We keep getting asked by moulding shops for a small vacuum suction cup for their take-out robots, the kind that lifts a fresh part off the tool and drops it on the belt. I'd like our own, ready to screw in. Think 20,000 a year, because these things wear out. It should cost us no more than about $0.80 to make, complete. When the lip is worn, an operator should be able to renew it at the machine in a minute or so, throwing away as little as possible.

Each one has to carry 0.18 kg, lifted slowly and straight off a level face at -0.6 bar, with a safety factor of two. Some customers run their ejectors at -0.9 bar, so nothing may come apart under a straight 9 N pull. Parts can sit up to 10 degrees off square, and the robot's stopping height varies by about 1 mm in all, so the cup has to cope with both. Faces can be at 120 °C, many parts are white and mustn't get dark marks, and the smooth flat patch we get to grab may be only 13 mm across. The air around the tools is damp.

It goes into the ports they already have: M5 x 0.8, 6H, 5 mm deep, countersunk, with a flat seat 9.5 mm across. Fitters use their own sealant and a spanner, and will go to 1.5 N m. Keep it within 18 mm from that seat to the part, and under 5 g, since some arms carry dozens of them.

## Design

**How large a lip 0.18 kg needs**

I start with the load, because it sets the diameter. Lifting 0.18 kg with a factor of two takes 0.18 × 9.81 × 2 = 3.5 N. At -0.6 bar, which is 0.06 N/mm², that is 59 mm², or a circle of 8.7 mm. A soft lip draws inward under load, so I count on only 80 per cent of its free diameter. The free sealing edge must then be 10.8 mm across.

Outside that edge I put a narrow flat land and a 0.2 mm rounding, which brings the lip to 11.5 mm. Pressed flat, before the load draws it in, the lip can spread to about 12 mm. On a 13 mm patch the robot may then miss the centre by 0.5 mm. A larger lip would lift more but use up that allowance, so I stop here.

**Giving way without a fold**

The cup must take 1 mm of height error and 10 degrees of tilt. The obvious choice is a bellows. One fold with two 0.9 mm walls and 1.5 mm of opening adds 3.3 mm of height. It also puts an undercut inside the mould and lets the part swing more on the arm. The alternative is a single shallow cone on a short neck. The cone takes the height error and the neck takes the tilt. One millimetre doesn't justify a fold, so I choose the flat cup.

The cone slopes at 33 degrees outside. Its wall thins from about 0.9 mm at the root to about 0.45 mm at the sealing edge, so the rim is the softest part and settles first. A flat crown sits 1.5 mm above the lip plane. When the cone has flattened that far, the crown rests on the part and ends the stroke.

The neck is 4.3 mm across with a 2 mm air bore, which leaves a wall of 1.15 mm. It is 1.35 mm long, end roundings included. For a 50 Shore A rubber I take a modulus of 2 MPa. Bending the neck 10 degrees then needs 2 × 16 mm⁴ × 0.175 / 1.35 = 4 N mm, or under 1 N at the edge of the lip. The strain at its skin averages 2.15 × 0.175 / 1.35 = 28 per cent, which is easy for this rubber. Carrying the sleeve's 5.6 mm foot straight down to the cone would make this section three times as stiff. The metal stem ends at least 1 mm above the neck, so it doesn't splint it.

**Which rubber**

At 120 °C nitrile hardens and polyurethane softens. A fluorocarbon rubber would stand the heat, but it costs several times as much. Silicone is good from -40 to 200 °C and stays soft. Left unpigmented, it has no carbon black to rub off on white parts. It tears more easily than the others, which is one more reason to make renewal simple.

**Keeping the cup on, and getting it off**

I could bond the rubber to the metal in the mould. Then every fitting has to be loaded into the tool by hand, and each worn lip takes good metal with it to the bin. A clamp ring would be a third piece. I push the cup over a barbed stem instead, so the operator peels off the old cup and leaves the fitting and its sealed thread alone.

The stem is 7.3 mm long. Its two barbs have 5.5 mm crests, and their square backs lie 2.5 and 5.0 mm below the hexagon. The socket is 4.3 mm, so the crests stretch it by 28 per cent, and that hoop tension makes the air seal. Each crest has a 0.2 mm land so that it doesn't cut the rubber.

Friction varies with moisture and with how long the rubber has been stretched, and I don't want 9 N to depend on it. So the top 2.4 mm of the socket narrows to a 3.8 mm collar with a square shoulder. The shoulder drops behind the upper barb with 0.1 mm of play and bears on its back when the cup is pulled. The stem is 4.5 mm there and stretches the collar by 18 per cent. The socket is 7.8 mm deep, 0.5 mm more than the stem's length. Stretching shortens the sleeve by up to 0.4 mm, so its floor still clears the nose and the rim can reach the hexagon.

At 9 N the neck is the smallest rubber section in the load path: 9 / 11.4 mm² = 0.8 MPa, which is low for silicone.

**An M5 stud with a hole through it**

The spanner loads the stud far more than the part does. At 1.5 N m the tension is about 1.5 / (0.2 × 0.005) = 1,500 N. The thread root is 4.0 mm with a 2 mm bore, or 9.4 mm², so it sees 160 MPa. With the twist added it comes to about 195 MPa. Wet sealant eases the thread and can lower the factor of 0.2 to about 0.15, which makes 2,000 N and about 240 MPa. A plastic stud would creep loose under that, the more so when warm. Free-cutting brass C360 yields at about 300 MPa and cuts quickly with short chips. Aluminium would save about 1.7 g, but the 5 g limit doesn't ask for it, and aluminium threads gall sooner. Stainless steel is slower to drill and thread, which adds cost. Nickel plating keeps the brass from tarnishing in damp air.

The hexagon's top face must land on the seat. A plain band with the thread's full 5 mm would jam in the port's first crests, so it is 4.1 mm against the port's 4.134 mm. The stud is 4.5 mm long in a 5 mm port. That leaves 2.25 mm of full thread, just under three turns.

The hexagon is 8 mm across flats, with its corners turned to 8.7 mm, so it sits wholly on the 9.5 mm seat. The next common size, 10 mm, would overhang. It is 2.8 mm high, and its lower face is 7.2 mm across, which covers the fitted rim of the sleeve at about 6.9 mm.

**Three plates and one bar**

At 20,000 a year, an injection tool for liquid silicone with cold runners is hard to pay back. I choose compression moulding in three flat plates with 35 cavities. At 6 minutes a heat, the year needs 572 heats, or 57 press hours.

This shapes the cup. The plates part level at the lip's widest line, 0.2 mm above the sealing face, so no flash crosses the seal. They part again at a small bead on the sleeve's foot, which keeps flash off the neck. One stepped pin forms collar, socket and air bore. It runs on into a seat in the lower plate, so no skin can close the passage. There are no slides. The collar stretches off the pin, the sleeve squeezes out through the upper plate's 5.6 mm mouth, and the cup is then drawn out of the middle plate by its cone, with the 6.5 mm sleeve squeezing through the neck's opening. That pull is the roughest moment in the cup's life, and I want to see it on the first tool.

The fitting comes off 8 mm hexagon bar in one bar-fed turning cycle: stud and thread, barbs, bore, part off. The flats are already on the bar, so nothing is milled. It is then tumbled and plated.

**Fitting and renewing**

Blow through both pieces, wet the barbs with alcohol, and push the cup on until its rim meets the hexagon. Oil would stay in the joint and help the cup slide off. Two unbroken contact bands should show through the sleeve. The fitter adds sealant and tightens on the hexagon only. There are no cables, hoses or bought parts.

**Against the brief**

- 0.18 kg at -0.6 bar, factor two: to be tested. The calculation just reaches it, with nothing to spare, and rests on the 80 per cent assumption. At 1 g of acceleration the figure is 0.09 kg, and an upright face halves it again.
- 9 N pull: to be tested.
- 10 degrees of tilt: the neck's strain allows it; sealing at that angle is to be tested.
- 1 mm of height error in all: met on a square part, with 1.5 mm of stroke. Full tilt and height error together are to be tested.
- 120 °C: met by the materials, since the silicone is good to 200 °C and the brass is not troubled. The grip of the stretched sleeve after long heat is to be tested.
- No dark marks: to be tested on white parts. Silicone can leave a trace that upsets paint, so I wouldn't offer it for parts that are painted later.
- 13 mm patch: met, at 11.5 mm free and about 12 mm pressed flat, if the robot is within 0.5 mm of its centre.
- Port and 1.5 N m: met, at about 195 MPa dry and 240 MPa with wet sealant, against 300. The band clears the port's crests by only 0.017 mm a side, so its diameter must be gauged after plating.
- Damp air: met by the nickel.
- 18 mm from seat to part: met, at 15.6 mm.
- Under 5 g: met, at about 3 g by volume.
- Renewal in about a minute: to be tested. Only the rubber is thrown away.
- $0.80: not costed. Material, turning, plating, moulding, assembly and the tool's share must be priced at 20,000 a year before release. The slide-free 35-cavity tool, the single turning cycle and the joint without a clamp all serve it.

design.py (build123d, millimetres) builds the pieces and their assembly, and ends with product, the parts list, where each made piece names the folder of its shop programs. Its other words: bodies: what moves as one, the first standing still; joins: how the copies of a body hold; joints: a tree, each at 0 in the pose drawn; holds_by: the pair that keeps a setting, or hand, or load; order: each copy with the way it comes from, and how far; show: about six seconds of the product at work; flexes: a piece that bends as the hinge; part_of: the larger machine; yearly: how many are made in a year; spec: the ratings, loads, sizes and flows of such a product; turn: leaves its place by turning; tools: tool points with their payload.

FILE: design.py
"""Flat silicone vacuum cup, nominal size 10, pushed onto a barbed M5 fitting."""

import math

from build123d import *


# Fitting; its z = 0 is the seat, the hexagon's top face
THREAD_D = 5.0  # ISO 261 M5 x 0.8, right-handed, 6g after plating
PITCH = 0.8
THREAD_ROOT_D = 4.0
THREAD_ROOT_FLAT = 0.15
THREAD_ANGLE = 60
STUD_LENGTH = 4.5
STUD_CHAMFER = 0.4
THREAD_END = 1.2  # the groove runs out into the band this far above the seat
BAND_D = 4.1
BAND_LENGTH = 1.4
SEAT_RADIUS = 0.2  # lies in the port's countersink
SEAT_CHAMFER = 0.1
HEX_AF = 8.0  # ISO 272, spanner size 8
HEX_CORNER_D = 8.7
HEX_HEIGHT = 2.8
HEX_FACE_D = 7.2
HEX_CHAMFER_ANGLE = 35
HEX_TURN = -66
STEM_LENGTH = 7.3
BARB_BACKS = (2.5, 5.0)  # below the hexagon
BARB_D = 5.5
BARB_LAND = 0.2  # tumbled, so that the crest doesn't cut the rubber
ROOT_D = 4.5
ROOT_WIDTH = 0.8
ROOT_RADIUS = SEAT_RADIUS  # behind the lower barb, left by the same turning tool
NOSE_D = 4.0
NOSE_RADIUS = 0.2
BORE_D = 2.0  # drilled right through
BORE_CHAMFER = 0.4  # at the upper mouth; the lower one is parted off and tumbled

# Cup; its z = 0 is the plane of the free lip
CUP_HEIGHT = 12.8
LIP_D = 11.5
LIP_RADIUS = 0.2
SEAL_D = 10.8  # inner edge of the lip's sealing land
CONE_ANGLE = 33
CROWN_D = 4.6  # the work settles against this flat; the cone's wall is 0.9 there
CROWN_Z = 1.5
NECK_D = 4.3
NECK_RADIUS = 0.4
NECK_BORE_D = 2.0
FOOT_Z = 4.0
FOOT_D = 5.6
BEAD_RADIUS = 0.15  # the ridge of the mould's level parting
TAPER_Z = 7.5  # the foot widens into the straight sleeve up to here
SLEEVE_D = 6.5  # drawn unstretched, as the mould must make it; on the barbs it swells to between 7.2 and 7.3
RIM_RADIUS = 0.5
SOCKET_D = 4.3  # the crests stretch it by 28%
SOCKET_DEPTH = 7.8  # the stretched sleeve is up to 0.4 shorter, and its floor still clears the nose
SOCKET_CHAMFER = 0.3
COLLAR_D = 3.8  # the socket's narrow mouth, whose square shoulder catches behind the upper barb
COLLAR_PLAY = 0.1  # between that shoulder and the barb's back
COLLAR_RADIUS = 0.1  # at the shoulder's root
INNER_RADIUS = 0.5

# Ratings
VACUUM_BAR = 0.6  # 5.5 N on the free lip's circle; the lip draws in under load and lets go at about 3.5 N
# The payload is rated as cup makers rate it: lifted slowly and straight from a level face, on 80% of the diameter, with a safety factor of 2.
# At an acceleration a it is 9.81 / (9.81 + a) of that: 0.09 kg at 1 g, 0.045 kg at 3 g.
# On an upright face (friction 0.5) each figure is halved: 0.09 kg slowly, 0.045 kg at 1 g, 0.022 kg at 3 g.
PAYLOAD_KG = 0.18
PULL_OFF_N = 9  # just over the suction at 0.9 bar; the collar holds it on the upper barb
TILT = 10

NOSE_Z = -HEX_HEIGHT - STEM_LENGTH
HEX_CHAMFER_HEIGHT = (HEX_CORNER_D - HEX_FACE_D) / 2 * math.tan(math.radians(HEX_CHAMFER_ANGLE))
BAND_RAMP = (THREAD_D - BAND_D) / 2
THREAD_TURNS = math.ceil((STUD_LENGTH - THREAD_END) / PITCH)
SOCKET_FLOOR_Z = CUP_HEIGHT - SOCKET_DEPTH
COLLAR_Z = CUP_HEIGHT - BARB_BACKS[0] + COLLAR_PLAY
CONE_BASE_R = LIP_D / 2 - LIP_RADIUS + LIP_RADIUS / math.tan(math.radians(CONE_ANGLE / 2))
NECK_Z = (CONE_BASE_R - NECK_D / 2) * math.tan(math.radians(CONE_ANGLE))
SEAT_Z = CUP_HEIGHT + HEX_HEIGHT
HEIGHT = SEAT_Z + STUD_LENGTH


def corners(sketch, *places):
    """The vertices of a sketch at the given (radius, height) places."""
    return [sketch.vertices().sort_by_distance(place)[0] for place in places]


def circles(part, diameter):
    """The round edges of a part that have the given diameter."""
    return part.edges().filter_by(GeomType.CIRCLE).filter_by(lambda edge: math.isclose(2 * edge.radius, diameter, abs_tol=0.001))


def thread_groove():
    """One turn of the M5 groove, starting on +x at z = 0."""
    inner, outer = THREAD_ROOT_D / 2, THREAD_D / 2 + 0.02
    root = THREAD_ROOT_FLAT / 2
    mouth = root + (outer - inner) * math.tan(math.radians(THREAD_ANGLE / 2))
    with BuildPart() as groove:
        with BuildLine() as path:
            Helix(PITCH, PITCH, inner)
        with BuildSketch(Plane.XZ):
            Polygon((inner, -root), (outer, -mouth), (outer, mouth), (inner, root), align=None)
        sweep(path=path.line, is_frenet=True)
    return groove.part


def make_fitting():
    upper_back, lower_back = (-HEX_HEIGHT - back for back in BARB_BACKS)
    groove = thread_groove()
    with BuildPart() as fitting:
        # Hexagon, its corners turned over and chamfered toward the cup
        with BuildSketch():
            RegularPolygon(HEX_AF / 2, 6, major_radius=False)
        extrude(amount=-HEX_HEIGHT)
        with BuildSketch(Plane.XZ):
            Polygon(
                (0, -HEX_HEIGHT),
                (HEX_FACE_D / 2, -HEX_HEIGHT),
                (HEX_CORNER_D / 2, HEX_CHAMFER_HEIGHT - HEX_HEIGHT),
                (HEX_CORNER_D / 2, -SEAT_CHAMFER),
                (HEX_CORNER_D / 2 - SEAT_CHAMFER, 0),
                (0, 0),
                align=None,
            )
        revolve(axis=Axis.Z, mode=Mode.INTERSECT)

        # Stud on its plain band
        with BuildSketch(Plane.XZ):
            Polygon(
                (0, 0),
                (BAND_D / 2, 0),
                (BAND_D / 2, BAND_LENGTH),
                (THREAD_D / 2, BAND_LENGTH + BAND_RAMP),
                (THREAD_D / 2, STUD_LENGTH - STUD_CHAMFER),
                (THREAD_D / 2 - STUD_CHAMFER, STUD_LENGTH),
                (0, STUD_LENGTH),
                align=None,
            )
        revolve(axis=Axis.Z)
        fillet(circles(fitting, BAND_D).sort_by(Axis.Z)[0], SEAT_RADIUS)

        # Stem with two barbs, their square backs toward the hexagon
        with BuildSketch(Plane.XZ) as stem:
            Polygon(
                (0, NOSE_Z),
                (NOSE_D / 2, NOSE_Z),
                (BARB_D / 2, lower_back - BARB_LAND),
                (BARB_D / 2, lower_back),
                (ROOT_D / 2, lower_back),
                (ROOT_D / 2, lower_back + ROOT_WIDTH),
                (BARB_D / 2, upper_back - BARB_LAND),
                (BARB_D / 2, upper_back),
                (ROOT_D / 2, upper_back),
                (ROOT_D / 2, -HEX_HEIGHT),
                (0, -HEX_HEIGHT),
                align=None,
            )
            fillet(corners(stem, (NOSE_D / 2, NOSE_Z)), NOSE_RADIUS)
            fillet(corners(stem, (ROOT_D / 2, lower_back)), ROOT_RADIUS)
        revolve(axis=Axis.Z)

        # Air passage, chamfered at the stud's end
        with Locations((0, 0, STUD_LENGTH)):
            Hole(BORE_D / 2)
        chamfer(circles(fitting, BORE_D).sort_by(Axis.Z)[-1], BORE_CHAMFER)

        # Thread
        with Locations(*[(0, 0, THREAD_END + turn * PITCH) for turn in range(THREAD_TURNS)]):
            add(groove, mode=Mode.SUBTRACT)
    return fitting.part


def make_cup():
    bead_top = (FOOT_D / 2, FOOT_Z + 2 * BEAD_RADIUS)
    taper_top = (SLEEVE_D / 2, TAPER_Z)
    rim = (SLEEVE_D / 2, CUP_HEIGHT)
    with BuildPart() as cup:
        # Lip, cone, neck, bead and sleeve
        with BuildSketch(Plane.XZ) as outside:
            with BuildLine():
                Polyline(
                    taper_top,
                    rim,
                    (0, CUP_HEIGHT),
                    (0, 0),
                    (CONE_BASE_R, 0),
                    (NECK_D / 2, NECK_Z),
                    (NECK_D / 2, FOOT_Z),
                    (FOOT_D / 2, FOOT_Z),
                )
                TangentArc((FOOT_D / 2, FOOT_Z), bead_top, tangent=(1, 0))
                TangentArc(taper_top, bead_top, tangent=(0, -1))
            make_face()
            fillet(corners(outside, (NECK_D / 2, NECK_Z), (NECK_D / 2, FOOT_Z)), NECK_RADIUS)
            fillet(corners(outside, (CONE_BASE_R, 0)), LIP_RADIUS)
            fillet(corners(outside, rim), RIM_RADIUS)
        revolve(axis=Axis.Z)

        # Suction chamber, neck bore, and socket with its collar
        with BuildSketch(Plane.XZ) as inside:
            Polygon(
                (0, 0),
                (SEAL_D / 2, 0),
                (CROWN_D / 2, CROWN_Z),
                (NECK_BORE_D / 2, CROWN_Z),
                (NECK_BORE_D / 2, SOCKET_FLOOR_Z),
                (SOCKET_D / 2, SOCKET_FLOOR_Z),
                (SOCKET_D / 2, COLLAR_Z),
                (COLLAR_D / 2, COLLAR_Z),
                (COLLAR_D / 2, CUP_HEIGHT - SOCKET_CHAMFER),
                (COLLAR_D / 2 + SOCKET_CHAMFER, CUP_HEIGHT),
                (0, CUP_HEIGHT),
                align=None,
            )
            fillet(corners(inside, (CROWN_D / 2, CROWN_Z), (SOCKET_D / 2, SOCKET_FLOOR_Z)), INNER_RADIUS)
            fillet(corners(inside, (SOCKET_D / 2, COLLAR_Z)), COLLAR_RADIUS)
        revolve(axis=Axis.Z, mode=Mode.SUBTRACT)
    return cup.part


if __name__ == "__main__":
    assembly = Compound(children=[
        Location((0, 0, 0)) * make_cup(),  # Cup-1
        Location((0, 0, SEAT_Z), (0, 0, HEX_TURN)) * make_fitting(),  # Fitting-1
    ])

product = {
    "name": "Flat silicone vacuum cup, size 10, with M5 fitting",
    "yearly": 20000,
    "part_of": "take-out robot",
    "pieces": {
        "Cup": {"folder": "cup", "material": "silicone", "finish": "clear"},
        # Tightened to 1.5 N m at most. The installer's sealant or gasket seals and locks the thread
        "Fitting": {
            "folder": "fitting", "material": "brass C360", "finish": "nickel",
            "threads": [{"male": True, "d": THREAD_D, "pitch": PITCH, "from": [0, 0, STUD_LENGTH], "to": [0, 0, THREAD_END]}],
        },
    },
    # The cup lies in both bodies: its lip stays on the work and its sleeve moves with the fitting
    "bodies": {"lip": ["Cup-1"], "head": ["Fitting-1"]},
    # A push-on joint: the sleeve is stretched over the barbs; its hoop tension seals it, and its collar holds it
    "joins": [["Cup-1", "Fitting-1", "press"]],
    # Nothing is driven. Vacuum flattens the cone (slide), the neck bends to follow a slanted face (turn), and the rubber brings both back.
    # The slide's stop is the work itself, which the crown meets
    "joints": [{
        "name": "cup", "type": "turn-slide", "on": "lip", "moves": "head", "at": [0, 0, NECK_Z], "axis": [0, 0, -1], "about": [0, 1, 0],
        "range": {"slide": [0, CROWN_Z], "turn": [-TILT, TILT]}, "flexes": "Cup-1", "holds_by": "load",
    }],
    "tools": [{"on": "Cup-1", "at": [0, 0, 0], "payload_kg": PAYLOAD_KG}],
    "order": [{"put": ["Fitting-1"]}, {"put": ["Cup-1"], "from": [0, 0, -1], "travel": STEM_LENGTH + 2}],
    "show": [
        {"move": {"cup.turn": TILT}, "seconds": 0.8},
        {"move": {"cup.turn": -TILT}, "seconds": 1.4},
        {"move": {"cup.turn": 0}, "seconds": 0.8},
        {"move": {"cup.slide": CROWN_Z}, "seconds": 1},
        {"move": {"cup.slide": CROWN_Z}, "seconds": 1},
        {"move": {"cup.slide": 0}, "seconds": 1},
    ],
    "spec": {
        "size": [LIP_D, LIP_D, HEIGHT],
        "grams": 3,
        "mates": [["Fitting-1", "M5"]],
        "loads": [{"on": "Cup-1", "newtons": PULL_OFF_N, "way": [0, 0, -1]}],
        "flows": [{"of": "air", "bar": -VACUUM_BAR, "in": [0, 0, 0.5], "out": [0, 0, HEIGHT - 0.5], "bore": NECK_BORE_D}],
    },
}
